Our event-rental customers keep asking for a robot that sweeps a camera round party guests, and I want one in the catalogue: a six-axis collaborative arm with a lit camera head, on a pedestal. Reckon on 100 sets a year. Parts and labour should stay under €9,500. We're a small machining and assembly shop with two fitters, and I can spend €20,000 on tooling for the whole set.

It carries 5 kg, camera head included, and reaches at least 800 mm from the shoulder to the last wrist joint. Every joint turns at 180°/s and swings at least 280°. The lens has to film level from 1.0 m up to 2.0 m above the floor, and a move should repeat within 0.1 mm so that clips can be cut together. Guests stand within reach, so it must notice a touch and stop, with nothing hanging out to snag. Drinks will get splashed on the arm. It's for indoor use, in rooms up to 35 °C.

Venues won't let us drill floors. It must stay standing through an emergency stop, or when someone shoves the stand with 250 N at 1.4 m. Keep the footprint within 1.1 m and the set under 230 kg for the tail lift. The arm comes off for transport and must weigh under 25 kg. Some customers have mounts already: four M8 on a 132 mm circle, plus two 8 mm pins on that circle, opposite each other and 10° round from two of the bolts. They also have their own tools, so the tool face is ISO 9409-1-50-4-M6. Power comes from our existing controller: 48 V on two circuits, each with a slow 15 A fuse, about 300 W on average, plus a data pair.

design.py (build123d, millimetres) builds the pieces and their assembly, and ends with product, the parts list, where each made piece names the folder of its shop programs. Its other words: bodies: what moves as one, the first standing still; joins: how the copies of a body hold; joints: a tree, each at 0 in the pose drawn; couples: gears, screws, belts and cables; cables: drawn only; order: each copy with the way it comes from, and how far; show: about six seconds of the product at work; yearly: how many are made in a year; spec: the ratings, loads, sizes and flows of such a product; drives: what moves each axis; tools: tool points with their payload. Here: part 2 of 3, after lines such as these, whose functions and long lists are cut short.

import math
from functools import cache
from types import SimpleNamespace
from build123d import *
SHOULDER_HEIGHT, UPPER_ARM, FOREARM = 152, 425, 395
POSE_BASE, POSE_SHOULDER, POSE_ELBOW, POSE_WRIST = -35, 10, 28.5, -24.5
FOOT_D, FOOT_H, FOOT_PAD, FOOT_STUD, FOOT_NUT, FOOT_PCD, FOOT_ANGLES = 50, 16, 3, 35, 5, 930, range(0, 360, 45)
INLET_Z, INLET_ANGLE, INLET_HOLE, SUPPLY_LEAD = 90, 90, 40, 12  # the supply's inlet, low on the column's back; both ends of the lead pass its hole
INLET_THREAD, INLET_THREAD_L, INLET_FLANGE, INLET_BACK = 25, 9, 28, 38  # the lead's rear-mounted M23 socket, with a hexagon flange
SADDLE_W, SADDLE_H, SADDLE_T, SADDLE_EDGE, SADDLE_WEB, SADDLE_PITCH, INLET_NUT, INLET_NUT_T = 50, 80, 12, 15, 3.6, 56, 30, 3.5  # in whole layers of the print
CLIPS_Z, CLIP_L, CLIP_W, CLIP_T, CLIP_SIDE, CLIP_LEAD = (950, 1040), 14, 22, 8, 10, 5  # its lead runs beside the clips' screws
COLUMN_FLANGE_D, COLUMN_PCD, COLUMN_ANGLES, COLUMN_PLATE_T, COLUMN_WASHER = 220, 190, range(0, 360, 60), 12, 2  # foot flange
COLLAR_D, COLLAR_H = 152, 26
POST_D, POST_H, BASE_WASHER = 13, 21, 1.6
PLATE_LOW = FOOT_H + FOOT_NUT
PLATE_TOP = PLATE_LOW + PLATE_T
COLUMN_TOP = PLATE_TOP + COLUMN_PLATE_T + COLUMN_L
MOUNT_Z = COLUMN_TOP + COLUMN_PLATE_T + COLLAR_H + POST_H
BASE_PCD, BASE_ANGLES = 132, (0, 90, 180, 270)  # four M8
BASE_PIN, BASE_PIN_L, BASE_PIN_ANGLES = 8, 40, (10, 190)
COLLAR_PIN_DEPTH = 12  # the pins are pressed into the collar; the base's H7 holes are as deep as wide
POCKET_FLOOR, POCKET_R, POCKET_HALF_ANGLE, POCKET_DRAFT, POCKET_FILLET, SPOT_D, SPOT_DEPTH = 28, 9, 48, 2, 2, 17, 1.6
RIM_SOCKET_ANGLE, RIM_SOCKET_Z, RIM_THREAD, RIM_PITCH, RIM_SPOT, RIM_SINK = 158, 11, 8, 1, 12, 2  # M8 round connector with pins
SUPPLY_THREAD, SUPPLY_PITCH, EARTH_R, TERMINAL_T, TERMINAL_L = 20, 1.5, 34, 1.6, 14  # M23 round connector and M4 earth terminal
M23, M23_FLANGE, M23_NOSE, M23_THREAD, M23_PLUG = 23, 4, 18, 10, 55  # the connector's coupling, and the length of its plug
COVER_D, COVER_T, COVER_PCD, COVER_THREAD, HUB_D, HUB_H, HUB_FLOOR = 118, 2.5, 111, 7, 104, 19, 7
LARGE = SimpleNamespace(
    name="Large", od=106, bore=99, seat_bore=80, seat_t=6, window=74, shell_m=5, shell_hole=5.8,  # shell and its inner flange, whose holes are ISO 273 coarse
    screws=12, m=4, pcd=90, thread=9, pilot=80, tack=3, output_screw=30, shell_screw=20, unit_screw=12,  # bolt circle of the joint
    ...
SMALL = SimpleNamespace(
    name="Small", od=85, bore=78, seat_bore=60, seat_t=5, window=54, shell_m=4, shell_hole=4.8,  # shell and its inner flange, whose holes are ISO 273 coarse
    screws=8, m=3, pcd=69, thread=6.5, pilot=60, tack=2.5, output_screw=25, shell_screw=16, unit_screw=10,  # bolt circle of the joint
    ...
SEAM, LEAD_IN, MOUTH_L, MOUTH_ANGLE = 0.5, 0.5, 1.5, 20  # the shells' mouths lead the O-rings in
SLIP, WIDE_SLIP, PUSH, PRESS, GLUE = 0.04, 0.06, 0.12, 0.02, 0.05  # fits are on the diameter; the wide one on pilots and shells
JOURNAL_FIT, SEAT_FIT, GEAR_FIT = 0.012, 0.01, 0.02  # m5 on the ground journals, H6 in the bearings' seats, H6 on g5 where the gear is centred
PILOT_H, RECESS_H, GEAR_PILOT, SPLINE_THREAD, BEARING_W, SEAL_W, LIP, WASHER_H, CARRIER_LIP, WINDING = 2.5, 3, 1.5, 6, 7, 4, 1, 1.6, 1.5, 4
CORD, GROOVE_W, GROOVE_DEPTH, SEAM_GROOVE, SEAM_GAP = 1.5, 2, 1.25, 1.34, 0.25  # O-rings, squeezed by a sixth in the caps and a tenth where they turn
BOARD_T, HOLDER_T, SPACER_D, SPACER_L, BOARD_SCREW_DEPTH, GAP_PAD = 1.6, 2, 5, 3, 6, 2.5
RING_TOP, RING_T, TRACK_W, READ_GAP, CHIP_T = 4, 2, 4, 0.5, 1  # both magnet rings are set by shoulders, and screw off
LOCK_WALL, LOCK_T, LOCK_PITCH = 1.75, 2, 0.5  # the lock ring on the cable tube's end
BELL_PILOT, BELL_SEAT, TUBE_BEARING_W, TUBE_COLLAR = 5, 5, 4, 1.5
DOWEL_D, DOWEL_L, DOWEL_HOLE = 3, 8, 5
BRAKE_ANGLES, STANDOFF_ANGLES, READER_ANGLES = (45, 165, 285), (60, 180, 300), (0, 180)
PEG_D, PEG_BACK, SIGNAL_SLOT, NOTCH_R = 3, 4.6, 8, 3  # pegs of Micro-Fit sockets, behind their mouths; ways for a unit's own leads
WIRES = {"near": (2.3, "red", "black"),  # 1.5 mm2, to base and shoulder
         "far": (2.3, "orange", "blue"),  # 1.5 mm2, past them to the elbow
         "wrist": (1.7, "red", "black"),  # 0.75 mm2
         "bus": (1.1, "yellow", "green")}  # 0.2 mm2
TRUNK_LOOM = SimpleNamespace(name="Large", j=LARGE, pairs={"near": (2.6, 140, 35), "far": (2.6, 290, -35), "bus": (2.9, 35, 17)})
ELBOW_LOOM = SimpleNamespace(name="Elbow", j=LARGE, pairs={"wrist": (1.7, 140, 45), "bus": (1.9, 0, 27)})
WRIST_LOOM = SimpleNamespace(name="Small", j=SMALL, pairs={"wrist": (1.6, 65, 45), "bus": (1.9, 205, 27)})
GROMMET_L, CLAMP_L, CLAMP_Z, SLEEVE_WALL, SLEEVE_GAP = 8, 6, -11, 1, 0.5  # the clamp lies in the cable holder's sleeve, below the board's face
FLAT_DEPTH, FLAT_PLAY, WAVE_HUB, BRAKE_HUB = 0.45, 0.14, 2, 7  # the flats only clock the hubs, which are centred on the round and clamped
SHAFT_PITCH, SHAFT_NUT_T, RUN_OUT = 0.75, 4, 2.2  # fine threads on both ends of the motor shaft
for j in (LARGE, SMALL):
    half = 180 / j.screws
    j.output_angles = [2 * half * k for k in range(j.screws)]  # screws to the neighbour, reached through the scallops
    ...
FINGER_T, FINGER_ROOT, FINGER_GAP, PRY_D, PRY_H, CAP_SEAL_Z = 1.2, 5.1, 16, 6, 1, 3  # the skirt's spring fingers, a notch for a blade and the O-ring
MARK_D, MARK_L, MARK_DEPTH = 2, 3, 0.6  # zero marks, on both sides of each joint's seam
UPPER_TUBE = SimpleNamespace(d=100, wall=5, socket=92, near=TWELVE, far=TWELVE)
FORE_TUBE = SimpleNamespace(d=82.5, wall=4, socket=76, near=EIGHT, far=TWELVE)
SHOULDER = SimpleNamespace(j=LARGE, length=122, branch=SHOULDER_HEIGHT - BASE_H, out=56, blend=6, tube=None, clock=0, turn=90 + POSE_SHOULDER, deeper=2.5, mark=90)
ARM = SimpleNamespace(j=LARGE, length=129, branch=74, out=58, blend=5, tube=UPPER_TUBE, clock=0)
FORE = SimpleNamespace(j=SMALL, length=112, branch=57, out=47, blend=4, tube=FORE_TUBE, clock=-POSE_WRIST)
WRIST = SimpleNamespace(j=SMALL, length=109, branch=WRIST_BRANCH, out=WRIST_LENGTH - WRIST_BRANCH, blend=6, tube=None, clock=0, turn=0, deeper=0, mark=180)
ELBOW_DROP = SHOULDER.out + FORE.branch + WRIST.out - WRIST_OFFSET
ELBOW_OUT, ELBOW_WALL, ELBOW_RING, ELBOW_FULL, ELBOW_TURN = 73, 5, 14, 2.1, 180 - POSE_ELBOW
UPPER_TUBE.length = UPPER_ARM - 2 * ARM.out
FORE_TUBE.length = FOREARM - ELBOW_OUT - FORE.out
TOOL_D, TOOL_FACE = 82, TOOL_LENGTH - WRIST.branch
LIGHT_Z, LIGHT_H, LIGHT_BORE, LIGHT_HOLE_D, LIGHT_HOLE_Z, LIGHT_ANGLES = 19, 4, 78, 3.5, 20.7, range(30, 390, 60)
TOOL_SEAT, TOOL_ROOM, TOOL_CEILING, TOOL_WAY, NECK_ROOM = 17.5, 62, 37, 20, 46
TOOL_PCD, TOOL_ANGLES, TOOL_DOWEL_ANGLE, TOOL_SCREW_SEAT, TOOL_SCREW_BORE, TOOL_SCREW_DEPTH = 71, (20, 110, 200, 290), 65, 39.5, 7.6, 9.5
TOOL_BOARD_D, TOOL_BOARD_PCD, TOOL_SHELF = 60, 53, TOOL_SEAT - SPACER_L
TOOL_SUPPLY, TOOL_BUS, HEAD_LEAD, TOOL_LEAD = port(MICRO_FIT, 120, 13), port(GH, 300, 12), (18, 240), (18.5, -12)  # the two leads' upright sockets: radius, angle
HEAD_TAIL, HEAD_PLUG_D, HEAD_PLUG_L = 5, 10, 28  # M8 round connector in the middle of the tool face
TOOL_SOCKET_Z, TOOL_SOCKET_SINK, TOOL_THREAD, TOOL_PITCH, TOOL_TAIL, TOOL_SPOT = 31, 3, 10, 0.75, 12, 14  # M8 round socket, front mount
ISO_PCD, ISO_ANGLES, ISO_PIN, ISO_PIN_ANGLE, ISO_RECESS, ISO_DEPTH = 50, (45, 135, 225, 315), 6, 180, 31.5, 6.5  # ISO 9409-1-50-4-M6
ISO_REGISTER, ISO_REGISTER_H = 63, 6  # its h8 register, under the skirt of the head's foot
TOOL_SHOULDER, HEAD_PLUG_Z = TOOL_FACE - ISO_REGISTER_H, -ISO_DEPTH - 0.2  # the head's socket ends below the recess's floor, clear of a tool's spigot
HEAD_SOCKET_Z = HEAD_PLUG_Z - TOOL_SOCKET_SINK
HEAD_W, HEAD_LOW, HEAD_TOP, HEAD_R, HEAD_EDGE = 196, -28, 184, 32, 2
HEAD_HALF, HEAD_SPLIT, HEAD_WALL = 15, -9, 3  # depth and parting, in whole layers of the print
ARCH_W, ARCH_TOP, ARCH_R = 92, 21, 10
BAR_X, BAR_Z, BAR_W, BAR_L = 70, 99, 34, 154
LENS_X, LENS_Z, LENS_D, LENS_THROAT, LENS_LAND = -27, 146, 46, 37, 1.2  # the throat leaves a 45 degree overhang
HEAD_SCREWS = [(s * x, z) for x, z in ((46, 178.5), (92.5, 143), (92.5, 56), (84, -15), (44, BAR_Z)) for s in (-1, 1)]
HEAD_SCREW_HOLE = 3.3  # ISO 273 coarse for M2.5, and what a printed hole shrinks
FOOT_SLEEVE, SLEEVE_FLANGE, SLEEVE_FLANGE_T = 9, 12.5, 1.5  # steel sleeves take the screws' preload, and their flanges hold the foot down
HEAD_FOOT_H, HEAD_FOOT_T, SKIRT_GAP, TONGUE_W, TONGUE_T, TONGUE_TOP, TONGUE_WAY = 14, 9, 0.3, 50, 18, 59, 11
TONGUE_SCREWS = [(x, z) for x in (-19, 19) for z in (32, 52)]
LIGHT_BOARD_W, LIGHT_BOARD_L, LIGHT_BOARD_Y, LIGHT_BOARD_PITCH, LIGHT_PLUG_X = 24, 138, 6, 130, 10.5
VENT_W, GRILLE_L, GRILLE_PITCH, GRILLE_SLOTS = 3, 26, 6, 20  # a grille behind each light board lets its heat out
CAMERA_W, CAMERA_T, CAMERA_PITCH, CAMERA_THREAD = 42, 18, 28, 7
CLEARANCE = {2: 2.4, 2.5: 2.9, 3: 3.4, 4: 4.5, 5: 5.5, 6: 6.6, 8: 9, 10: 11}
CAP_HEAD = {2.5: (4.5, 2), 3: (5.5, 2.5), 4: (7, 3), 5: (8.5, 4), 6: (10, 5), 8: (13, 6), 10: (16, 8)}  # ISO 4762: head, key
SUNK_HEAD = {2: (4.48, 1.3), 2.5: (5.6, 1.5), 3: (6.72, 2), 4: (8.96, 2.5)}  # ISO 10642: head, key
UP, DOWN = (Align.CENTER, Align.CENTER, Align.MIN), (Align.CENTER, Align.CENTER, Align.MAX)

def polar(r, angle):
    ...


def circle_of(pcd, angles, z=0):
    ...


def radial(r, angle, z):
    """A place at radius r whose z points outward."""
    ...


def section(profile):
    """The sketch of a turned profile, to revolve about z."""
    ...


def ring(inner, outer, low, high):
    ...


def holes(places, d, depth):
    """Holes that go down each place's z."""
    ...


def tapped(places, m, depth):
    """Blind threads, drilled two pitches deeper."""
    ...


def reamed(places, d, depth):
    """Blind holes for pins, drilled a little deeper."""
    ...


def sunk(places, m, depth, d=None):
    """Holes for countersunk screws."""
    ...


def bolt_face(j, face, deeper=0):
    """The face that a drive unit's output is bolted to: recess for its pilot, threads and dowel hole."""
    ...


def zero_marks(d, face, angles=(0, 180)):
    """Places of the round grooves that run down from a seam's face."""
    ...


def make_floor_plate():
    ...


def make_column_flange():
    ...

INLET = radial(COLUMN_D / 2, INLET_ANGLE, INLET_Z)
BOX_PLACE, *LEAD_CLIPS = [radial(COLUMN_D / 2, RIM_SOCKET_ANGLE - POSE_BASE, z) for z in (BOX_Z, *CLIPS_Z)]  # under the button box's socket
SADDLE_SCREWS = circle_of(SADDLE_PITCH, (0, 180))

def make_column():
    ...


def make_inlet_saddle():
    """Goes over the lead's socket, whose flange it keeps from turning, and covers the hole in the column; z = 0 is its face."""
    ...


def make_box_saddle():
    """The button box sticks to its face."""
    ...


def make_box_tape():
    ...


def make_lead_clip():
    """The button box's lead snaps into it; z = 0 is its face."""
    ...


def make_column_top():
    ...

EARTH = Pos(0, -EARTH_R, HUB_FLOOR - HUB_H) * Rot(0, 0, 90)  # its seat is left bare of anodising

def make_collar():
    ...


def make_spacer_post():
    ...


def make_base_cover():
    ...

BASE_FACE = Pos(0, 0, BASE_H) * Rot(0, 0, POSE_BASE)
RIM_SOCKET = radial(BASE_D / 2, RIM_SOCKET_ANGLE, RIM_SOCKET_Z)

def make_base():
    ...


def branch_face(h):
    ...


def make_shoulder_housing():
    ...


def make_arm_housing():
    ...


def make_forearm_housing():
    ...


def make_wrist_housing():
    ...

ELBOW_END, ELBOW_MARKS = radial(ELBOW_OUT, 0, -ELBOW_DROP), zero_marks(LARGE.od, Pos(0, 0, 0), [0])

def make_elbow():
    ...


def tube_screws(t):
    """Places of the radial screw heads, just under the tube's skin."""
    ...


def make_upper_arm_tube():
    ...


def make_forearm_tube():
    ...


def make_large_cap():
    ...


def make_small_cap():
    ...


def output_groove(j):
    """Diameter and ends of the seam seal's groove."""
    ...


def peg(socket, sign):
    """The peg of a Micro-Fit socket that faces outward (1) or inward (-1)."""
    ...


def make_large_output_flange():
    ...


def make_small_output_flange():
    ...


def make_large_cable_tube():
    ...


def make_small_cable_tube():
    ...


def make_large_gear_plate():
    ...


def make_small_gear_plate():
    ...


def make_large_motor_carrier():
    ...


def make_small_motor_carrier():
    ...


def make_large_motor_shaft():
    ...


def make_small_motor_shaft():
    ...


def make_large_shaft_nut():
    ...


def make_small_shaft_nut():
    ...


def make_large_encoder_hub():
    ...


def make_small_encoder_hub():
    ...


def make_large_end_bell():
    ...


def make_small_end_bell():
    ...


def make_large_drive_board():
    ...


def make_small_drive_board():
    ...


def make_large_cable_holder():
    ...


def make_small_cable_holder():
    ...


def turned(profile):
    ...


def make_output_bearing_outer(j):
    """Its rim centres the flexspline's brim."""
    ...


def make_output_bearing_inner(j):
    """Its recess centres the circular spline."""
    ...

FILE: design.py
def make_flexspline(j):
    # Hat type; its teeth are drawn as a band
    cup, end = j.pitch_d - 1.4, j.plate_z - 2
    with BuildPart() as part:
        revolve(section([(j.spline_d, j.flange_t), (j.brim_d, j.flange_t), (j.brim_d, j.hat_z), (cup, j.hat_z), (cup, j.spline_z), (j.pitch_d - 0.1, j.spline_z + 0.6),
                         (j.pitch_d - 0.1, end), (cup - 1, end), (cup - 1, j.hat_z - 0.5), (j.spline_d, j.hat_z - 0.5)]))
        holes(circle_of(j.pcd, j.output_angles, j.hat_z), CLEARANCE[j.m], j.hat_z)
        holes(circle_of(j.pcd, j.tack_angles, j.hat_z), CLEARANCE[j.tack], j.hat_z)
    return part.part


def make_circular_spline(j):
    nose = j.spline_z - GEAR_PILOT
    with BuildPart() as part:
        revolve(section([(j.pitch_d, nose, 0.3), (j.spline_pilot, nose, 0.3), (j.spline_pilot, j.spline_z), (j.spline_d, j.spline_z, 0.3), (j.spline_d, j.plate_z, 0.3),
                         (j.register, j.plate_z), (j.register, j.plate_z - 2), (j.pitch_d, j.plate_z - 2)]))
        holes(circle_of(j.spline_pcd, j.land_angles, j.plate_z), CLEARANCE[j.m], j.plate_z)
    return part.part


def bore_with_flats(j):
    with BuildSketch() as bore:
        Circle(j.step / 2)
        Rectangle(j.step - 2 * FLAT_DEPTH + FLAT_PLAY, j.journal, mode=Mode.INTERSECT)
    return bore.sketch


def make_wave_generator(j):
    # A solid oval cam with a short hub, inside its flexible ball bearing; both are drawn round
    od, front, hub = j.pitch_d - 2.5, j.cam_end - j.cam_w, j.journal + 6
    with BuildPart() as part:
        revolve(section([(0, j.wave_z), (hub, j.wave_z, LEAD_IN), (hub, front), (od, front, 0.3), (od, j.cam_end, 0.3), (0, j.cam_end)]))
        extrude(bore_with_flats(j), amount=j.cam_end, mode=Mode.SUBTRACT)
        for low in (front, j.cam_end - 1):  # between the bearing's rings
            revolve(section(ring(j.cam_d + 2, od - 2, low, low + 1)), mode=Mode.SUBTRACT)
    return part.part


def make_lip_seal(shaft, od, width):
    # Drawn as fitted, with the lip toward z = 0; its rubber jacket is sold 0.2 over the bore
    return turned([(shaft + 1.5, 0), (od, 0, 0.3), (od, width, 0.3), (shaft + 1.5, width), (shaft, 1.5), (shaft, 1)])


def make_wave_washer(j):
    # Three waves, twice as high when free; drawn as a flat ring of its working height
    return turned(ring(j.washer_id, j.bearing_od - 0.4, 0, WASHER_H))


def ball_track(bore, od, width, gap):
    # The balls are drawn as a rib of the outer ring, which runs in the inner ring's groove
    d, middle, half = bore + 0.32 * (od - bore) + gap, width / 2, width / 5
    return [(d, middle - half), (d - half, middle - half / 3), (d - half, middle + half / 3), (d, middle + half)]


def make_bearing_inner(bore, od, width):
    track = ball_track(bore, od, width, 0)
    return turned([(bore, 0), (track[0][0], 0), *track, (track[0][0], width), (bore, width)])


def make_bearing_outer(bore, od, width):
    track, land = ball_track(bore, od, width, 0.1), bore + 0.46 * (od - bore)
    return turned([(land, 0), (od, 0, 0.3), (od, width, 0.3), (land, width), (land, width - 0.3), (track[0][0], width - 0.3), *track[::-1], (track[0][0], 0.3), (land, 0.3)])


def make_stator(j):
    with BuildPart() as stack:
        revolve(section(ring(j.gap_d, j.stator_d, 0, j.stack)))
        with PolarLocations(j.gap_d / 2, 18, 10):  # slot mouths
            Box(2.4, 1.2, j.stack, align=UP, mode=Mode.SUBTRACT)
    return stack.part


def make_windings(j):
    inner, outer = j.gap_d + 2.6, j.stator_d - 2 * j.rim
    with BuildPart() as windings:
        for root, tip in ((0, -WINDING), (j.stack, j.stack + WINDING)):
            revolve(section([(inner, root), (outer, root), (outer, tip, 1.2), (inner, tip, 1.2)]))
    return windings.part


def make_rotor(j):
    with BuildPart() as rotor:
        revolve(section(ring(j.rotor_bore, j.gap_d - 1.2, -1, j.stack + 1)))
        with Locations((0, 0, -1)), PolarLocations(j.gap_d / 2 - 0.6, 20, 9):  # between the magnets
            Box(3, 0.5, j.stack + 2, align=UP, mode=Mode.SUBTRACT)
    return rotor.part


def make_brake(j):
    """Friction plate, sprung armature and coil body, as one closed unit."""
    bore, room = j.journal + 8, j.brake_pcd - 5
    with BuildPart() as brake:
        revolve(section([(bore, 0), (j.brake_d, 0), (j.brake_d, 2), (j.brake_d - 2, 2), (j.brake_d - 2, 4), (j.brake_d, 4), (j.brake_d, j.brake_t, LEAD_IN),
                         (bore, j.brake_t), (bore, 4), (room, 4), (room, 2), (bore, 2)]))
        holes(circle_of(j.brake_pcd, BRAKE_ANGLES, j.brake_t), CLEARANCE[3], j.brake_t)
    return brake.part


def make_brake_disc(j):
    # The disc slides on splines of its hub; the two are drawn as one
    hub, rim = j.journal + 3, j.brake_pcd - 6
    with BuildPart() as disc:
        revolve(section([(0, 0), (hub, 0), (hub, 2.02), (rim, 2.02), (rim, 3.98), (hub, 3.98), (hub, BRAKE_HUB), (0, BRAKE_HUB)]))
        extrude(bore_with_flats(j), amount=BRAKE_HUB, mode=Mode.SUBTRACT)
    return disc.part


def make_encoder_reader(j):
    """A ring board with a sensor chip over each magnet track."""
    with BuildPart() as reader:
        revolve(section(ring(j.reader_bore, j.reader_d, 0, BOARD_T)))
        with Locations(*[(0, (d - TRACK_W) / 2, 0) for d in (j.motor_ring, j.output_ring)]):
            Box(3, 3, CHIP_T, align=DOWN)
        sunk([p * Rot(180, 0, 0) for p in circle_of(j.reader_pcd, READER_ANGLES)], 2, BOARD_T)
    return reader.part


def make_motor_ring(j):
    """It lies round the output ring; z = 0 is the track's face."""
    return turned(ring(j.motor_ring - 2 * TRACK_W, j.motor_ring, j.shaft_end - j.ring_top, 0))


def make_output_ring(j):
    """Its hub passes the reader and bears on the inner ring of the tube's bearing."""
    hub, top = j.tube_journal + 2.4, j.tube_bearing_z - j.ring_top
    return turned([(j.tube_journal, -RING_T), (j.output_ring, -RING_T), (j.output_ring, 0), (hub, 0), (hub, top), (j.tube_journal, top)])


def make_lock_ring(j):
    od = j.tube_journal + 2 * LOCK_WALL
    with BuildPart() as lock:
        revolve(section([(j.tube_journal, 0), (od, 0, LEAD_IN), (od, LOCK_T), (j.tube_journal, LOCK_T)]))
        with Locations((0, 0, LOCK_T)):
            Box(1.5, od + 1, 0.8, align=DOWN, mode=Mode.SUBTRACT)
    return lock.part


def make_gap_pad(j):
    # The transistors press it to 2; drawn as sold
    with BuildPart() as pad:
        Box(j.pad_w, j.pad_l, GAP_PAD, align=UP)
    return pad.part


def make_o_ring(j, groove):
    with BuildPart() as seal:
        Torus(j.bore / 2 - groove + CORD / 2, CORD / 2)
    return seal.part


def wire_hole(loom, pair, sign):
    r, angle, spread = loom.pairs[pair]
    return polar(r, angle - sign * spread)


def wire_insert(loom, d, length):
    """Slit to go round the wires; its seat squeezes it by 7 to 10 %, so that it seals the bore and grips them."""
    with BuildPart() as insert:
        revolve(section([(0, 0), (d, 0, d / 16), (d, length, d / 16), (0, length)]))
        for pair in loom.pairs:
            holes([Pos(*wire_hole(loom, pair, sign), length) for sign in (1, -1)], WIRES[pair][0], length)
    return insert.part


def make_wire_grommet(loom):
    return wire_insert(loom, loom.j.grommet_d, GROMMET_L)


def make_wire_clamp(loom):
    return wire_insert(loom, loom.j.clamp_d, CLAMP_L)


# ================================================================ tool end
NECK_PROFILE = [(TOOL_WAY, RECESS_H, LEAD_IN), (SMALL.pilot, RECESS_H), (SMALL.pilot, 0, LEAD_IN), (TOOL_D, 0, LEAD_IN), (TOOL_D, LIGHT_Z), (LIGHT_BORE, LIGHT_Z, 0.3),
                (LIGHT_BORE, TOOL_SEAT), (TOOL_ROOM, TOOL_SEAT, LEAD_IN), (TOOL_ROOM, TOOL_SHELF), (NECK_ROOM, TOOL_SHELF, LEAD_IN), (NECK_ROOM, 8), (TOOL_WAY, 8, LEAD_IN)]
LIGHT_PROFILE = ring(LIGHT_BORE + 0.1, TOOL_D, LIGHT_Z, LIGHT_Z + LIGHT_H - 0.04)
TOOL_PROFILE = [(TOOL_ROOM, TOOL_SEAT, LEAD_IN), (LIGHT_BORE - WIDE_SLIP, TOOL_SEAT, LEAD_IN), (LIGHT_BORE - WIDE_SLIP, LIGHT_Z + LIGHT_H), (TOOL_D, LIGHT_Z + LIGHT_H),
                (TOOL_D, TOOL_SHOULDER, LEAD_IN), (ISO_REGISTER - GEAR_FIT, TOOL_SHOULDER), (ISO_REGISTER - GEAR_FIT, TOOL_FACE, LEAD_IN),
                (ISO_RECESS, TOOL_FACE, LEAD_IN), (ISO_RECESS, TOOL_FACE - ISO_DEPTH), (TOOL_SPOT, TOOL_FACE - ISO_DEPTH, 0.3), (TOOL_SPOT, TOOL_FACE + HEAD_SOCKET_Z),
                (TOOL_THREAD, TOOL_FACE + HEAD_SOCKET_Z), (TOOL_THREAD, TOOL_CEILING), (TOOL_ROOM, TOOL_CEILING)]
TOOL_SOCKET, LIGHT_HOLES = radial(TOOL_D / 2, 0, TOOL_SOCKET_Z), [radial(LIGHT_BORE / 2, a, LIGHT_HOLE_Z) for a in LIGHT_ANGLES]
TOOL_DOWEL, NECK_MARKS = circle_of(SMALL.pcd, [TOOL_DOWEL_ANGLE], TOOL_SEAT), zero_marks(TOOL_D, Rot(180, 0, 0), [180])


def make_tool_neck():
    with BuildPart() as neck:
        revolve(section(NECK_PROFILE))
        bolt_face(SMALL, Rot(180, 0, 0))
        tapped(circle_of(TOOL_PCD, TOOL_ANGLES, TOOL_SEAT), 4, TOOL_SCREW_DEPTH)
        tapped(circle_of(TOOL_BOARD_PCD, STANDOFF_ANGLES, TOOL_SHELF), 2.5, BOARD_SCREW_DEPTH)
        reamed(TOOL_DOWEL, DOWEL_D - PRESS, DOWEL_L / 2)
        holes(NECK_MARKS, MARK_D, MARK_L)
    return neck.part


def make_light_ring():
    with BuildPart() as light:
        revolve(section(LIGHT_PROFILE))
    return light.part


def make_tool_flange():
    with BuildPart() as flange:
        revolve(section(TOOL_PROFILE).rotate(Axis.Z, 180))
        holes(circle_of(TOOL_PCD, TOOL_ANGLES, TOOL_FACE), CLEARANCE[4], TOOL_FACE)
        holes(circle_of(TOOL_PCD, TOOL_ANGLES, TOOL_FACE), TOOL_SCREW_BORE, TOOL_FACE - TOOL_SCREW_SEAT)
        holes(circle_of(ISO_PCD, ISO_ANGLES, TOOL_FACE), 6, TOOL_FACE - TOOL_CEILING)
        reamed(circle_of(ISO_PCD, [ISO_PIN_ANGLE], TOOL_FACE), ISO_PIN, ISO_PIN)
        reamed([p * Rot(180, 0, 0) for p in TOOL_DOWEL], DOWEL_D + PRESS, DOWEL_HOLE)
        holes(LIGHT_HOLES, LIGHT_HOLE_D, 9)
        holes([TOOL_SOCKET], TOOL_SPOT, TOOL_SOCKET_SINK)
        holes([TOOL_SOCKET], TOOL_THREAD, 11.5)
    return flange.part


def make_tool_board():
    with BuildPart() as board:
        revolve(section(ring(SMALL.board_hole, TOOL_BOARD_D, 0, BOARD_T)))
        holes(circle_of(TOOL_BOARD_PCD, STANDOFF_ANGLES, BOARD_T), 2.7, BOARD_T)
        holes([peg(TOOL_SUPPLY, -1)], PEG_D, BOARD_T)
    return board.part


# ================================================================ head
def facing(y):
    """The plane across the head at depth y, whose z points to the front."""
    return Plane.XZ.offset(-y)


def front_of(x, y, z):
    return Pos(x, y, z) * Rot(90, 0, 0)


def back_of(x, y, z):
    return Pos(x, y, z) * Rot(-90, 0, 0)


def head_outline(y, inset=0):
    with BuildSketch(facing(y)) as outline:
        with Locations((0, (HEAD_TOP + HEAD_LOW) / 2)):
            RectangleRounded(HEAD_W - 2 * inset, HEAD_TOP - HEAD_LOW - 2 * inset, HEAD_R - inset)
        with Locations((0, HEAD_LOW)):
            RectangleRounded(ARCH_W + 2 * inset, 2 * (ARCH_TOP - HEAD_LOW + inset), ARCH_R + inset, mode=Mode.SUBTRACT)
        fillet(outline.vertices().group_by(Axis.Y)[0].sort_by(lambda v: abs(v.X))[:2], 5 - inset)
    return outline.sketch


def bars(y, inset=0):
    with BuildSketch(facing(y)) as slots:
        with Locations((-BAR_X, BAR_Z), (BAR_X, BAR_Z)):
            SlotOverall(BAR_L - 2 * inset, BAR_W - 2 * inset, rotation=90)
    return slots.sketch


def make_head_front():
    depth = HEAD_HALF + HEAD_SPLIT
    with BuildPart() as front:
        extrude(head_outline(HEAD_SPLIT), amount=depth)
        chamfer(front.faces().sort_by(Axis.Y)[0].edges(), HEAD_EDGE)
        extrude(head_outline(HEAD_SPLIT, HEAD_WALL), amount=depth - HEAD_WALL, mode=Mode.SUBTRACT)
        with Locations(*[front_of(x, HEAD_SPLIT, z) for x, z in HEAD_SCREWS]):
            Cylinder(4, depth - HEAD_WALL, align=UP)
        with Locations(front_of(LENS_X, HEAD_SPLIT, LENS_Z)):
            Cone(LENS_THROAT / 2 + 3, LENS_D / 2 + 1, depth - HEAD_WALL, align=UP)
            Cylinder(LENS_THROAT / 2, depth, align=UP, mode=Mode.SUBTRACT)
        with Locations(front_of(LENS_X, HEAD_SPLIT - LENS_LAND, LENS_Z)):
            Cone(LENS_THROAT / 2, LENS_D / 2, depth - LENS_LAND, align=UP, mode=Mode.SUBTRACT)
        extrude(bars(HEAD_SPLIT, -0.1), amount=depth, mode=Mode.SUBTRACT)
        sunk([front_of(x, -HEAD_HALF, z) for x, z in HEAD_SCREWS], 2.5, depth, HEAD_SCREW_HOLE)
    return front.part


LIGHT_SCREWS = [(x, BAR_Z + s * LIGHT_BOARD_PITCH / 2) for x in (-BAR_X, BAR_X) for s in (-1, 1)]
CAMERA_SCREWS = [(LENS_X + s * CAMERA_PITCH / 2, LENS_Z) for s in (-1, 1)]


def make_head_back():
    """The tray that carries camera and lights."""
    floor = HEAD_HALF - HEAD_WALL
    with BuildPart() as back:
        extrude(head_outline(HEAD_HALF), amount=HEAD_HALF - HEAD_SPLIT)
        chamfer(back.faces().sort_by(Axis.Y)[-1].edges(), HEAD_EDGE)
        extrude(head_outline(floor, HEAD_WALL), amount=HEAD_HALF * 2, mode=Mode.SUBTRACT)
        extrude(bars(floor, 0.4), amount=2 * floor)  # light boxes, on which the diffusers lie
        extrude(bars(floor, 2.4), amount=2 * floor, mode=Mode.SUBTRACT)
        with Locations(*[front_of(x, floor, z) for x, z in HEAD_SCREWS]):
            Cylinder(4, floor - HEAD_SPLIT, align=UP)
        with Locations(*[front_of(x, floor, z) for x, z in LIGHT_SCREWS]):
            Cylinder(4, floor - LIGHT_BOARD_Y, align=UP)
        with Locations(front_of(LENS_X, floor, LENS_Z)):
            Box(CAMERA_W, CAMERA_W / 3, floor - HEAD_SPLIT - CAMERA_T, align=UP)
        with Locations(front_of(0, floor, (ARCH_TOP + 1 + TONGUE_TOP) / 2)):  # a beam between the light boxes takes the foot's tongue
            Box(2 * BAR_X - BAR_W + 4, TONGUE_TOP - ARCH_TOP - 1, floor - HEAD_SPLIT, align=UP)
        with Locations(front_of(0, TONGUE_T / 2, (ARCH_TOP + TONGUE_TOP) / 2)):
            Box(TONGUE_W + 0.6, TONGUE_TOP - ARCH_TOP + 2, TONGUE_T, align=UP, mode=Mode.SUBTRACT)
        with Locations(*[front_of(s * (BAR_X - BAR_W / 2), LIGHT_BOARD_Y, BAR_Z) for s in (-1, 1)]):  # ways for the leads
            Box(8, 8, 2 * floor, align=UP, mode=Mode.SUBTRACT)
        with BuildSketch(facing(HEAD_HALF)):
            with Locations((0, 168), (0, 96)):
                with GridLocations(8, 1, 9, 1):
                    SlotOverall(14, VENT_W, rotation=90)
            with Locations((-BAR_X, BAR_Z), (BAR_X, BAR_Z)):
                with GridLocations(1, GRILLE_PITCH, 1, GRILLE_SLOTS):
                    SlotOverall(GRILLE_L, VENT_W)
        extrude(amount=HEAD_WALL, mode=Mode.SUBTRACT)
        holes([front_of(x, HEAD_SPLIT, z) for x, z in HEAD_SCREWS] + [front_of(x, LIGHT_BOARD_Y, z) for x, z in LIGHT_SCREWS], 3.5, 6)
        sunk([back_of(x, HEAD_HALF, z) for x, z in TONGUE_SCREWS], 4, HEAD_HALF)
        sunk([back_of(x, HEAD_HALF, z) for x, z in CAMERA_SCREWS], 3, HEAD_HALF)
    return back.part


def make_head_foot():
    """It stands on the tool face, and its skirt goes over the register."""
    recess, skirt = ISO_REGISTER + SKIRT_GAP, SKIRT_GAP - ISO_REGISTER_H
    with BuildPart() as foot:
        revolve(section([(0, 0), (recess, 0), (recess, skirt, LEAD_IN), (TOOL_D, skirt, LEAD_IN), (TOOL_D, HEAD_FOOT_H, 4), (0, HEAD_FOOT_H)]))
        with BuildSketch():
            RectangleRounded(TONGUE_W, TONGUE_T, 2)
        extrude(amount=TONGUE_TOP)
        fillet(foot.faces().filter_by(Plane.XY).sort_by(Axis.Z)[-2].inner_wires()[0].edges(), 1.8)
        chamfer(foot.faces().sort_by(Axis.Z)[-1].edges(), 1)
        holes([Pos(0, 0, TONGUE_TOP)], TONGUE_WAY, TONGUE_TOP)
        holes(circle_of(ISO_PCD, ISO_ANGLES, HEAD_FOOT_H), FOOT_SLEEVE, HEAD_FOOT_H)
        holes(circle_of(ISO_PCD, ISO_ANGLES, HEAD_FOOT_H), SLEEVE_FLANGE + 0.7, HEAD_FOOT_H - HEAD_FOOT_T + SLEEVE_FLANGE_T)
        holes(circle_of(ISO_PCD, [ISO_PIN_ANGLE - 90], ISO_PIN + 0.3), ISO_PIN + 0.3, ISO_PIN + 0.3)
        holes([back_of(x, TONGUE_T / 2, z) for x, z in TONGUE_SCREWS], 5, 10)
    return foot.part


def make_diffuser():
    with BuildPart() as diffuser:
        with BuildSketch():
            SlotOverall(BAR_L, BAR_W, rotation=90)
        extrude(amount=HEAD_WALL)
    return diffuser.part


def make_light_board():
    with BuildPart() as board:
        with BuildSketch():
            RectangleRounded(LIGHT_BOARD_W, LIGHT_BOARD_L, 4)
        extrude(amount=BOARD_T)
        holes([Pos(0, s * LIGHT_BOARD_PITCH / 2, BOARD_T) for s in (-1, 1)], 2.7, BOARD_T)
    return board.part


def make_camera():
    with BuildPart() as camera:
        with BuildSketch():
            RectangleRounded(CAMERA_W, CAMERA_W, 4)
        extrude(amount=-CAMERA_T)
        revolve(section([(0, 0), (27, 0), (26, 2), (23, 2), (13, 0.5), (0, 0.5)]))
        holes([Pos(s * CAMERA_PITCH / 2, 0, -CAMERA_T) * Rot(180, 0, 0) for s in (-1, 1)], 3, CAMERA_THREAD)
    return camera.part


def make_lens():
    return turned([(0, 0.5), (12, 0.5), (12, 1), (6, 1.5), (0, 1.7)])


# ================================================================ standard parts
def hexagon(across, z, height, mode=Mode.ADD):
    with BuildSketch(Plane.XY.offset(z)) as six:
        RegularPolygon(across / 2, 6, major_radius=False)
    extrude(six.sketch, amount=height, mode=mode)


@cache
def make_cap_screw(m, length):
    head, key = CAP_HEAD[m]
    with BuildPart() as screw:
        revolve(section([(0, -length), (m, -length, m / 8), (m, 0), (head, 0), (head, m, m / 10), (0, m)]))
        hexagon(key, m, -0.55 * m, Mode.SUBTRACT)
    return screw.part


@cache
def make_sunk_screw(m, length):
    head, key = SUNK_HEAD[m]
    with BuildPart() as screw:
        revolve(section([(0, -length), (m, -length, m / 10), (m, (m - head) / 2), (head, 0), (0, 0)]))
        hexagon(key, 0, -0.44 * m, Mode.SUBTRACT)
    return screw.part


def make_dowel(d, length):
    return turned([(0, 0), (d, 0, d / 10), (d, length, d / 10), (0, length)])


def make_spacer():
    return turned(ring(2.7, SPACER_D, 0, SPACER_L))


def make_foot_sleeve():
    under = HEAD_FOOT_T - SLEEVE_FLANGE_T
    return turned([(CLEARANCE[6], 0), (FOOT_SLEEVE, 0, 0.3), (FOOT_SLEEVE, under), (SLEEVE_FLANGE, under), (SLEEVE_FLANGE, HEAD_FOOT_T), (CLEARANCE[6], HEAD_FOOT_T)])


def make_levelling_foot():
    sole = FOOT_PAD - FOOT_H
    with BuildPart() as foot:
        revolve(section([(0, sole), (FOOT_D, sole), (FOOT_D, sole + 4, 2), (10, sole + 7), (10, FOOT_STUD, 0.9), (0, FOOT_STUD)]))
        hexagon(17, 0, -7)
    return foot.part


def make_foot_pad():
    return turned([(0, 0), (FOOT_D, 0, LEAD_IN), (FOOT_D, FOOT_PAD), (0, FOOT_PAD)])


def make_lock_nut(m, across, height):
    with BuildPart() as nut:
        hexagon(across, 0, height)
        revolve(section([(m, 0), (1.2 * across, 0, 0.3 * height), (1.2 * across, height, 0.3 * height), (m, height)]), mode=Mode.INTERSECT)
    return nut.part


def make_earth_terminal():
    with BuildPart() as terminal:
        with BuildSketch():
            Circle(4)
            Rectangle(8, 3.6, align=(Align.MIN, Align.CENTER))
            Circle(2.15, mode=Mode.SUBTRACT)
        extrude(amount=TERMINAL_T)
        with BuildSketch(Plane.YZ.offset(7)):
            with Locations((0, 2.1)):
                Circle(2.1)
                Circle(1.3, mode=Mode.SUBTRACT)
        extrude(amount=TERMINAL_L - 7)
    return terminal.part


def socket_nose(d, top):
    return [(d, top, 0.3), (d - 2.5, top), (d - 2.5, top - 3), (d - 4, top - 3), (d - 4, top - 1), (0, top - 1)]


def contacts(d, top):
    holes(circle_of(d * 0.35, range(0, 360, 90), top - 1), d / 10, 4)


def make_socket(thread, thread_l, flange, flange_t, nose, nose_l):
    """A round panel socket with a four-pole insert; its flange seats on z = 0."""
    top = flange_t + nose_l
    with BuildPart() as socket:
        revolve(section([(0, -thread_l), (thread, -thread_l, 0.4), (thread, 0), (flange, 0), (flange, flange_t), (nose, flange_t), *socket_nose(nose, top)]))
        contacts(nose, top)
    return socket.part


def make_supply_socket():
    return make_socket(SUPPLY_THREAD, HUB_FLOOR, 28, M23_FLANGE, M23, M23_NOSE)


def make_inlet_socket():
    """The lead's other end. Its flange seats on z = 0 from behind, and its nut passes over the nose."""
    shell, top = M23 + 1, INLET_THREAD_L + M23_NOSE
    with BuildPart() as socket:
        revolve(section([(0, -INLET_BACK), (SUPPLY_LEAD + 4, -INLET_BACK), (shell, 10 - INLET_BACK), (shell, 0), (INLET_THREAD, 0), (INLET_THREAD, INLET_THREAD_L, LEAD_IN),
                         (M23, INLET_THREAD_L), *socket_nose(M23, top)]))
        hexagon(INLET_FLANGE, 0, -M23_FLANGE)
        contacts(M23, top)
    return socket.part


def make_supply_plug():
    """Its coupling nut goes over the socket's nose, whose end is z = 0."""
    return turned([(0, 0), (M23, 0), (M23, -M23_THREAD), (M23 + 4, -M23_THREAD, 0.5), (M23 + 4, 12, 0.5), (M23 + 1, 12), (M23 + 1, 42), (SUPPLY_LEAD + 4, M23_PLUG), (0, M23_PLUG)])


def make_head_plug():
    """Its M8 coupling screw goes into the socket's nose, whose end is z = 0."""
    return turned([(0, 0), (6.5, 0), (6.5, -3), (8, -3, 0.3), (8, 0), (HEAD_PLUG_D, 0, 0.3), (HEAD_PLUG_D, HEAD_PLUG_L - 6), (8, HEAD_PLUG_L), (0, HEAD_PLUG_L)])


# ================================================================ frames of the links and drive units
F_COLUMN = Pos(0, 0, PLATE_TOP + COLUMN_PLATE_T)
F_INLET = F_COLUMN * INLET * Pos(0, 0, SADDLE_T)
F_BOX = F_COLUMN * BOX_PLACE * Pos(0, 0, SADDLE_T)
F_BASE = Pos(0, 0, MOUNT_Z) * Rot(0, 0, -POSE_BASE)
F_SUPPLY = F_BASE * Pos(0, 0, -HUB_H - M23_FLANGE - M23_NOSE) * Rot(180, 0, 0)
F_J1 = F_BASE * BASE_FACE
F_J2 = F_J1 * branch_face(SHOULDER) * Rot(0, 0, SHOULDER.turn)
F_J3 = F_J2 * Pos(UPPER_ARM, 0, 0) * Rot(0, 0, 180)
F_ELBOW = F_J3 * Rot(0, 0, -ELBOW_TURN)

F_J4 = F_ELBOW * Pos(FOREARM, 0, FORE.branch - ELBOW_DROP) * Rot(0, 180, 0)
F_OUT4 = F_J4 * Rot(0, 0, 180 - POSE_WRIST)
F_J5 = F_OUT4 * branch_face(WRIST).inverse()
F_OUT5 = F_J5 * Rot(0, 0, -90)
F_J6 = F_OUT5 * branch_face(WRIST).inverse()
F_TOOL = F_J6 * Rot(180, 0, 0)
F_HEAD = F_TOOL * Pos(0, 0, TOOL_FACE) * Rot(0, 0, 90)
F_UPPER, F_FORE = F_J2 * branch_face(ARM), F_ELBOW * ELBOW_END
LINKS = ["stand", "shoulder link", "upper arm", "forearm", "wrist 1 link", "wrist 2 link", "head"]


def axis(name, shell_of, frame, output, loom, case_link, output_link, limits):
    """The grommet in the output is set so that the wires run straight from the clamp in the middle of the range: they twist 175 degrees at most."""
    case, twist = frame * Rot(0, 0, shell_of.clock), sum(limits) / 2 * (1 if LINKS.index(case_link) > LINKS.index(output_link) else -1)
    return SimpleNamespace(name=name, h=shell_of, j=shell_of.j, frame=frame, case=case, output=output, loom=loom, twist=twist, bundle=case * Rot(0, 0, twist),
                           case_link=case_link, output_link=output_link, limits=limits)


AXES = [
    axis("base", SHOULDER, F_J1, F_J1, TRUNK_LOOM, "shoulder link", "stand", (-175 - POSE_BASE, 175 - POSE_BASE)),
    axis("shoulder", ARM, F_J2, F_J2, TRUNK_LOOM, "upper arm", "shoulder link", (-85 - POSE_SHOULDER, 265 - POSE_SHOULDER)),
    axis("elbow", ARM, F_J3, F_J3, ELBOW_LOOM, "upper arm", "forearm", (-160 - POSE_ELBOW, 160 - POSE_ELBOW)),
    axis("wrist 1", FORE, F_J4, F_OUT4, WRIST_LOOM, "forearm", "wrist 1 link", (-175 + POSE_WRIST, 175 + POSE_WRIST)),
    axis("wrist 2", WRIST, F_J5, F_OUT5, WRIST_LOOM, "wrist 1 link", "wrist 2 link", (-265, 85)),
    axis("tool", WRIST, F_J6, F_J6, WRIST_LOOM, "wrist 2 link", "head", (-175, 175)),
]

# ================================================================ where every copy stands: name -> (link, axis or None, place)
PLACES = {}
HERE, OVER = [Pos(0, 0, 0)], Rot(180, 0, 0)


def stand(name, link, frame, places=HERE, unit=None):
    PLACES.setdefault(name, []).extend((link, unit, frame * p) for p in places)


def high(z):
    return [Pos(0, 0, z)]


stand("Floor plate", "stand", Pos(0, 0, PLATE_LOW))
stand("Levelling foot", "stand", Pos(0, 0, FOOT_H), circle_of(FOOT_PCD, FOOT_ANGLES))
stand("Foot pad", "stand", Pos(0, 0, 0), circle_of(FOOT_PCD, FOOT_ANGLES))
stand("Lock nut", "stand", Pos(0, 0, FOOT_H), circle_of(FOOT_PCD, FOOT_ANGLES))
stand("Column flange", "stand", Pos(0, 0, PLATE_TOP))
stand("Column washer", "stand", Pos(0, 0, PLATE_TOP), circle_of(COLUMN_PCD, COLUMN_ANGLES, COLUMN_PLATE_T))
stand("Column screw", "stand", Pos(0, 0, PLATE_TOP), circle_of(COLUMN_PCD, COLUMN_ANGLES, COLUMN_PLATE_T + COLUMN_WASHER))
stand("Column", "stand", F_COLUMN)
stand("Inlet saddle", "stand", F_INLET)
stand("Inlet socket", "stand", F_INLET, high(-SADDLE_WEB))
stand("Inlet nut", "stand", F_INLET)
stand("Saddle screw", "stand", F_INLET, SADDLE_SCREWS)
stand("Box saddle", "stand", F_BOX)
stand("Box saddle screw", "stand", F_BOX, SADDLE_SCREWS)
stand("Box tape", "stand", F_BOX)
for name in ("Lead clip", "Clip screw"):
    stand(name, "stand", F_COLUMN, [p * Pos(0, 0, CLIP_T) for p in LEAD_CLIPS])
stand("Column top", "stand", F_BASE, high(COLUMN_TOP - MOUNT_Z))
stand("Collar", "stand", F_BASE, high(-POST_H - COLLAR_H))
stand("Spacer post", "stand", F_BASE, circle_of(BASE_PCD, BASE_ANGLES, -POST_H))
stand("Base pin", "stand", F_BASE, circle_of(BASE_PCD, BASE_PIN_ANGLES, -POST_H - COLLAR_PIN_DEPTH))
stand("Base", "stand", F_BASE)
stand("Base washer", "stand", F_BASE, circle_of(BASE_PCD, BASE_ANGLES, POCKET_FLOOR - SPOT_DEPTH))
stand("Base bolt", "stand", F_BASE, circle_of(BASE_PCD, BASE_ANGLES, POCKET_FLOOR - SPOT_DEPTH + BASE_WASHER))
stand("Base cover", "stand", F_BASE)
stand("Cover screw", "stand", F_BASE, [p * OVER for p in circle_of(COVER_PCD, BASE_ANGLES, -COVER_T)])
stand("Supply socket", "stand", F_BASE, [Pos(0, 0, -HUB_H) * OVER])
stand("Supply plug", "stand", F_SUPPLY)
stand("Earth terminal", "stand", F_BASE * EARTH)
stand("Earth screw", "stand", F_BASE * EARTH, high(TERMINAL_T))
stand("Button box socket", "stand", F_BASE, [RIM_SOCKET * Pos(0, 0, -RIM_SINK)])
for a, shell_name in zip(AXES, ("Shoulder housing", "Arm housing", "Arm housing", "Forearm housing", "Wrist housing", "Wrist housing")):
    j, a.rotor_link = a.j, a.name + " rotor"
    stand(shell_name, a.case_link, a.frame, unit=a.name)
    on_output = {
        "output flange": HERE, "cable tube": HERE, "flexspline": HERE, "output bearing outer ring": HERE,
        "output screw": circle_of(j.pcd, j.output_angles, j.outer_z), "flange screw": [p * OVER for p in circle_of(j.pcd, j.tack_angles)],
        "dowel": circle_of(j.pcd, [j.dowel_angle], -DOWEL_L / 2), "seam seal": high(output_groove(j)[1] + GROOVE_W / 2), "nose seal": [Pos(0, 0, j.hub_z) * OVER],
        "output encoder ring": high(j.ring_top), "tube bearing inner ring": high(j.tube_bearing_z), "lock ring": high(j.lock_z)}
    on_case = {
        "output bearing inner ring": HERE, "circular spline": HERE, "gear plate": HERE, "motor carrier": HERE,
        "spline screw": circle_of(j.spline_pcd, j.land_angles, j.spline_seat), "shaft seal": high(j.seal_z),
        "wave washer": high(j.washer_z), "shaft bearing outer ring": high(j.bearing_z) + high(j.rear_z), "stator": high(j.stack_z), "windings": high(j.stack_z),
        "carrier screw": circle_of(j.pcd, j.unit_angles, j.seat_z), "housing screw": circle_of(j.pcd, j.shell_angles, j.seat_z + j.seat_t),
        "brake": high(j.brake_z), "end bell": HERE, "brake screw": circle_of(j.brake_pcd, BRAKE_ANGLES, j.brake_top + BELL_SEAT),
        "encoder reader": high(j.reader_z), "reader screw": [p * OVER for p in circle_of(j.reader_pcd, READER_ANGLES, j.reader_z)],
        "tube bearing outer ring": high(j.tube_bearing_z), "gap pad": [Rot(0, 0, j.motor.angle) * Pos(j.bridge_row, j.motor.side, j.bell_top)],
        "board spacer": circle_of(j.brake_pcd, STANDOFF_ANGLES, j.bell_top), "drive board": high(j.board_z),
        "cable holder": high(j.board_z + BOARD_T), "board screw": circle_of(j.brake_pcd, STANDOFF_ANGLES, j.board_z + BOARD_T + HOLDER_T),
        "cap": high(a.h.length), "cap seal": high(a.h.length - CAP_SEAL_Z)}
    on_rotor = {
        "motor shaft": HERE, "wave generator": HERE, "shaft nut": high(j.wave_z - SHAFT_NUT_T), "rotor": high(j.stack_z),
        "shaft bearing inner ring": high(j.bearing_z) + high(j.rear_z), "brake disc": high(j.brake_z), "encoder hub": HERE, "motor encoder ring": high(j.ring_top)}
    for link, frame, parts in ((a.output_link, a.output, on_output), (a.case_link, a.case, on_case), (a.rotor_link, a.case, on_rotor)):
        for name, places in parts.items():
            stand(f"{j.name} {name}", link, frame, places, a.name)
    stand(f"{a.loom.name} wire grommet", a.output_link, a.bundle, high(j.grommet_z), a.name)
    stand(f"{a.loom.name} wire clamp", a.case_link, a.case, high(j.board_z + BOARD_T + CLAMP_Z), a.name)
stand("Upper arm tube", "upper arm", F_UPPER)
stand("Upper arm screw", "upper arm", F_UPPER, tube_screws(UPPER_TUBE))
stand("Elbow", "forearm", F_ELBOW)
stand("Forearm tube", "forearm", F_FORE)
stand("Forearm screw", "forearm", F_FORE, tube_screws(FORE_TUBE))
for name in ("Tool neck", "Light ring", "Tool flange"):
    stand(name, "head", F_TOOL)
stand("Tool dowel", "head", F_TOOL * Pos(0, 0, -DOWEL_L / 2), TOOL_DOWEL)
stand("Tool board spacer", "head", F_TOOL, circle_of(TOOL_BOARD_PCD, STANDOFF_ANGLES, TOOL_SHELF))
stand("Tool board", "head", F_TOOL, high(TOOL_SEAT))
stand("Tool board screw", "head", F_TOOL, circle_of(TOOL_BOARD_PCD, STANDOFF_ANGLES, TOOL_SEAT + BOARD_T))
stand("Tool screw", "head", F_TOOL, circle_of(TOOL_PCD, TOOL_ANGLES, TOOL_SCREW_SEAT))
stand("Tool socket", "head", F_TOOL, [radial(TOOL_D / 2 - TOOL_SOCKET_SINK, 0, TOOL_SOCKET_Z)])
stand("Head socket", "head", F_HEAD, high(HEAD_SOCKET_Z))
stand("Head plug", "head", F_HEAD, high(HEAD_PLUG_Z))
stand("Tool pin", "head", F_TOOL, circle_of(ISO_PCD, [ISO_PIN_ANGLE], TOOL_FACE - ISO_PIN))
for name in ("Head foot", "Head front", "Head back"):
    stand(name, "head", F_HEAD)
stand("Foot sleeve", "head", F_HEAD, circle_of(ISO_PCD, ISO_ANGLES))
stand("Foot screw", "head", F_HEAD, circle_of(ISO_PCD, ISO_ANGLES, HEAD_FOOT_T))
stand("Tongue insert", "head", F_HEAD, [back_of(x, TONGUE_T / 2, z) for x, z in TONGUE_SCREWS])
stand("Tongue screw", "head", F_HEAD, [back_of(x, HEAD_HALF, z) for x, z in TONGUE_SCREWS])
stand("Head insert", "head", F_HEAD, [front_of(x, HEAD_SPLIT, z) for x, z in HEAD_SCREWS] + [front_of(x, LIGHT_BOARD_Y, z) for x, z in LIGHT_SCREWS])
stand("Head screw", "head", F_HEAD, [front_of(x, -HEAD_HALF, z) for x, z in HEAD_SCREWS])
stand("Diffuser", "head", F_HEAD, [front_of(x, HEAD_WALL - HEAD_HALF, BAR_Z) for x in (-BAR_X, BAR_X)])
stand("Light board", "head", F_HEAD, [front_of(x, LIGHT_BOARD_Y, BAR_Z) * Rot(0, 0, a) for x, a in ((-BAR_X, 0), (BAR_X, 180))])
stand("Light board screw", "head", F_HEAD, [front_of(x, LIGHT_BOARD_Y - BOARD_T, z) for x, z in LIGHT_SCREWS])
stand("Camera", "head", F_HEAD, [front_of(LENS_X, HEAD_SPLIT, LENS_Z)])
stand("Lens", "head", F_HEAD, [front_of(LENS_X, HEAD_SPLIT, LENS_Z)])
stand("Camera screw", "head", F_HEAD, [back_of(x, HEAD_HALF, z) for x, z in CAMERA_SCREWS])


def placed(name, piece):
    return [place * piece for _, _, place in PLACES[name]]


if __name__ == "__main__":
    assembly = Compound(children=[
        *placed("Floor plate", make_floor_plate()),  # Floor plate
        *placed("Levelling foot", make_levelling_foot()),  # Levelling foot
        *placed("Foot pad", make_foot_pad()),  # Foot pad
        *placed("Lock nut", make_lock_nut(10, 16, FOOT_NUT)),  # Lock nut
        *placed("Column flange", make_column_flange()),  # Column flange
        *placed("Column", make_column()),  # Column
        *placed("Column top", make_column_top()),  # Column top
        *placed("Inlet saddle", make_inlet_saddle()),  # Inlet saddle
        *placed("Box saddle", make_box_saddle()),  # Box saddle
        *placed("Lead clip", make_lead_clip()),  # Lead clip
        *placed("Collar", make_collar()),  # Collar
        *placed("Spacer post", make_spacer_post()),  # Spacer post
        *placed("Base", make_base()),  # Base
        *placed("Base cover", make_base_cover()),  # Base cover
        *placed("Shoulder housing", make_shoulder_housing()),  # Shoulder housing
        *placed("Arm housing", make_arm_housing()),  # Arm housing
        *placed("Upper arm tube", make_upper_arm_tube()),  # Upper arm tube
        *placed("Elbow", make_elbow()),  # Elbow
        *placed("Forearm tube", make_forearm_tube()),  # Forearm tube
        *placed("Forearm housing", make_forearm_housing()),  # Forearm housing
        *placed("Wrist housing", make_wrist_housing()),  # Wrist housing
        *placed("Tool neck", make_tool_neck()),  # Tool neck
        *placed("Light ring", make_light_ring()),  # Light ring
        *placed("Tool flange", make_tool_flange()),  # Tool flange
        *placed("Tool board", make_tool_board()),  # Tool board
        *placed("Head foot", make_head_foot()),  # Head foot
        *placed("Head front", make_head_front()),  # Head front
        *placed("Head back", make_head_back()),  # Head back
        *placed("Diffuser", make_diffuser()),  # Diffuser
        *placed("Light board", make_light_board()),  # Light board
        *placed("Camera", make_camera()),  # Camera
        *placed("Lens", make_lens()),  # Lens
        *placed("Column washer", turned(ring(10.5, 20, 0, COLUMN_WASHER))),  # Column washer
        *placed("Column screw", make_cap_screw(10, 30)),  # Column screw
        *placed("Base washer", turned(ring(8.4, 16, 0, BASE_WASHER))),  # Base washer
        *placed("Base bolt", make_cap_screw(8, 85)),  # Base bolt
        *placed("Cover screw", make_cap_screw(3, 8)),  # Cover screw
        *placed("Base pin", make_dowel(BASE_PIN, BASE_PIN_L)),  # Base pin
        *placed("Supply socket", make_supply_socket()),  # Supply socket
        *placed("Supply plug", make_supply_plug()),  # Supply plug
        *placed("Inlet socket", make_inlet_socket()),  # Inlet socket
        *placed("Inlet nut", make_lock_nut(INLET_THREAD, INLET_NUT, INLET_NUT_T)),  # Inlet nut
        *placed("Saddle screw", make_sunk_screw(4, 16)),  # Saddle screw
        *placed("Box saddle screw", make_sunk_screw(4, 16)),  # Box saddle screw
        *placed("Box tape", make_box_tape()),  # Box tape
        *placed("Clip screw", make_sunk_screw(4, 12)),  # Clip screw
        *placed("Earth terminal", make_earth_terminal()),  # Earth terminal
        *placed("Earth screw", make_cap_screw(4, 8)),  # Earth screw
        *placed("Button box socket", make_socket(RIM_THREAD, 5, 11, 4, 8, 4)),  # Button box socket
        *placed("Tool socket", make_socket(TOOL_THREAD, TOOL_TAIL, 13, 2.5, 10.5, 0.5)),  # Tool socket
        *placed("Head socket", make_socket(TOOL_THREAD, HEAD_TAIL, 13, 2.5, 10.5, 0.5)),  # Head socket
        *placed("Head plug", make_head_plug()),  # Head plug
        *placed("Upper arm screw", make_sunk_screw(3, 8)),  # Upper arm screw
        *placed("Forearm screw", make_sunk_screw(3, 8)),  # Forearm screw
        *placed("Tool dowel", make_dowel(DOWEL_D, DOWEL_L)),  # Tool dowel
        *placed("Tool board spacer", make_spacer()),  # Tool board spacer
        *placed("Tool board screw", make_cap_screw(2.5, 10)),  # Tool board screw
        *placed("Tool screw", make_cap_screw(4, 30)),  # Tool screw
        *placed("Tool pin", make_dowel(ISO_PIN, 12)),  # Tool pin
        *placed("Foot sleeve", make_foot_sleeve()),  # Foot sleeve
        *placed("Foot screw", make_cap_screw(6, 18)),  # Foot screw
        *placed("Tongue insert", turned(ring(4, 5, -8, 0))),  # Tongue insert
        *placed("Tongue screw", make_sunk_screw(4, 12)),  # Tongue screw
        *placed("Head insert", turned(ring(2.5, 3.5, -5, 0))),  # Head insert
        *placed("Head screw", make_sunk_screw(2.5, 10)),  # Head screw
        *placed("Light board screw", make_cap_screw(2.5, 6)),  # Light board screw
        *placed("Camera screw", make_sunk_screw(3, 12)),  # Camera screw
        *placed("Large output flange", make_large_output_flange()),  # Large output flange
        *placed("Large cable tube", make_large_cable_tube()),  # Large cable tube
        *placed("Large gear plate", make_large_gear_plate()),  # Large gear plate
        *placed("Large motor carrier", make_large_motor_carrier()),  # Large motor carrier
        *placed("Large motor shaft", make_large_motor_shaft()),  # Large motor shaft
        *placed("Large shaft nut", make_large_shaft_nut()),  # Large shaft nut
        *placed("Large encoder hub", make_large_encoder_hub()),  # Large encoder hub
        *placed("Large end bell", make_large_end_bell()),  # Large end bell
        *placed("Large drive board", make_large_drive_board()),  # Large drive board
        *placed("Large cable holder", make_large_cable_holder()),  # Large cable holder
        *placed("Large cap", make_large_cap()),  # Large cap
        *placed("Large flexspline", make_flexspline(LARGE)),  # Large flexspline
        *placed("Large circular spline", make_circular_spline(LARGE)),  # Large circular spline
        *placed("Large wave generator", make_wave_generator(LARGE)),  # Large wave generator
        *placed("Large output bearing outer ring", make_output_bearing_outer(LARGE)),  # Large output bearing outer ring
        *placed("Large output bearing inner ring", make_output_bearing_inner(LARGE)),  # Large output bearing inner ring
        *placed("Large stator", make_stator(LARGE)),  # Large stator
        *placed("Large windings", make_windings(LARGE)),  # Large windings
        *placed("Large rotor", make_rotor(LARGE)),  # Large rotor
        *placed("Large shaft bearing inner ring", make_bearing_inner(LARGE.journal, LARGE.bearing_od, BEARING_W)),  # Large shaft bearing inner ring
        *placed("Large shaft bearing outer ring", make_bearing_outer(LARGE.journal, LARGE.bearing_od, BEARING_W)),  # Large shaft bearing outer ring
        *placed("Large tube bearing inner ring", make_bearing_inner(LARGE.tube_journal, LARGE.tube_bearing, TUBE_BEARING_W)),  # Large tube bearing inner ring
        *placed("Large tube bearing outer ring", make_bearing_outer(LARGE.tube_journal, LARGE.tube_bearing, TUBE_BEARING_W)),  # Large tube bearing outer ring
        *placed("Large shaft seal", make_lip_seal(LARGE.journal, LARGE.seal_od, SEAL_W)),  # Large shaft seal
        *placed("Large nose seal", make_lip_seal(LARGE.nose, LARGE.nose_seal, LARGE.nose_seal_w)),  # Large nose seal
        *placed("Large wave washer", make_wave_washer(LARGE)),  # Large wave washer
        *placed("Large brake", make_brake(LARGE)),  # Large brake
        *placed("Large brake disc", make_brake_disc(LARGE)),  # Large brake disc
        *placed("Large encoder reader", make_encoder_reader(LARGE)),  # Large encoder reader
        *placed("Large motor encoder ring", make_motor_ring(LARGE)),  # Large motor encoder ring
        *placed("Large output encoder ring", make_output_ring(LARGE)),  # Large output encoder ring
        *placed("Large lock ring", make_lock_ring(LARGE)),  # Large lock ring
        *placed("Large seam seal", make_o_ring(LARGE, SEAM_GROOVE)),  # Large seam seal
        *placed("Large cap seal", make_o_ring(LARGE, GROOVE_DEPTH)),  # Large cap seal
        *placed("Large wire grommet", make_wire_grommet(TRUNK_LOOM)),  # Large wire grommet
        *placed("Large wire clamp", make_wire_clamp(TRUNK_LOOM)),  # Large wire clamp
        *placed("Elbow wire grommet", make_wire_grommet(ELBOW_LOOM)),  # Elbow wire grommet
        *placed("Elbow wire clamp", make_wire_clamp(ELBOW_LOOM)),  # Elbow wire clamp
        *placed("Large gap pad", make_gap_pad(LARGE)),  # Large gap pad
        *placed("Large board spacer", make_spacer()),  # Large board spacer
        *placed("Large dowel", make_dowel(DOWEL_D, DOWEL_L)),  # Large dowel
        *placed("Large output screw", make_cap_screw(LARGE.m, LARGE.output_screw)),  # Large output screw
        *placed("Large flange screw", make_sunk_screw(LARGE.tack, 12)),  # Large flange screw
        *placed("Large spline screw", make_cap_screw(LARGE.m, LARGE.spline_screw)),  # Large spline screw
        *placed("Large carrier screw", make_cap_screw(LARGE.m, LARGE.unit_screw)),  # Large carrier screw
        *placed("Large housing screw", make_cap_screw(LARGE.shell_m, LARGE.shell_screw)),  # Large housing screw
        *placed("Large brake screw", make_cap_screw(3, 25)),  # Large brake screw
        *placed("Large reader screw", make_sunk_screw(2, 5)),  # Large reader screw
        *placed("Large board screw", make_cap_screw(2.5, 12)),  # Large board screw
        *placed("Small output flange", make_small_output_flange()),  # Small output flange
        *placed("Small cable tube", make_small_cable_tube()),  # Small cable tube
        *placed("Small gear plate", make_small_gear_plate()),  # Small gear plate
        *placed("Small motor carrier", make_small_motor_carrier()),  # Small motor carrier
        *placed("Small motor shaft", make_small_motor_shaft()),  # Small motor shaft
        *placed("Small shaft nut", make_small_shaft_nut()),  # Small shaft nut
        *placed("Small encoder hub", make_small_encoder_hub()),  # Small encoder hub
        *placed("Small end bell", make_small_end_bell()),  # Small end bell
        *placed("Small drive board", make_small_drive_board()),  # Small drive board
        *placed("Small cable holder", make_small_cable_holder()),  # Small cable holder
        *placed("Small cap", make_small_cap()),  # Small cap
        *placed("Small flexspline", make_flexspline(SMALL)),  # Small flexspline
        *placed("Small circular spline", make_circular_spline(SMALL)),  # Small circular spline
        *placed("Small wave generator", make_wave_generator(SMALL)),  # Small wave generator
        *placed("Small output bearing outer ring", make_output_bearing_outer(SMALL)),  # Small output bearing outer ring
        *placed("Small output bearing inner ring", make_output_bearing_inner(SMALL)),  # Small output bearing inner ring
        *placed("Small stator", make_stator(SMALL)),  # Small stator
        *placed("Small windings", make_windings(SMALL)),  # Small windings
        *placed("Small rotor", make_rotor(SMALL)),  # Small rotor
        *placed("Small shaft bearing inner ring", make_bearing_inner(SMALL.journal, SMALL.bearing_od, BEARING_W)),  # Small shaft bearing inner ring
        *placed("Small shaft bearing outer ring", make_bearing_outer(SMALL.journal, SMALL.bearing_od, BEARING_W)),  # Small shaft bearing outer ring
        *placed("Small tube bearing inner ring", make_bearing_inner(SMALL.tube_journal, SMALL.tube_bearing, TUBE_BEARING_W)),  # Small tube bearing inner ring
        *placed("Small tube bearing outer ring", make_bearing_outer(SMALL.tube_journal, SMALL.tube_bearing, TUBE_BEARING_W)),  # Small tube bearing outer ring
        *placed("Small shaft seal", make_lip_seal(SMALL.journal, SMALL.seal_od, SEAL_W)),  # Small shaft seal
        *placed("Small nose seal", make_lip_seal(SMALL.nose, SMALL.nose_seal, SMALL.nose_seal_w)),  # Small nose seal
        *placed("Small wave washer", make_wave_washer(SMALL)),  # Small wave washer
        *placed("Small brake", make_brake(SMALL)),  # Small brake
        *placed("Small brake disc", make_brake_disc(SMALL)),  # Small brake disc
        *placed("Small encoder reader", make_encoder_reader(SMALL)),  # Small encoder reader
        *placed("Small motor encoder ring", make_motor_ring(SMALL)),  # Small motor encoder ring
        *placed("Small output encoder ring", make_output_ring(SMALL)),  # Small output encoder ring
        *placed("Small lock ring", make_lock_ring(SMALL)),  # Small lock ring
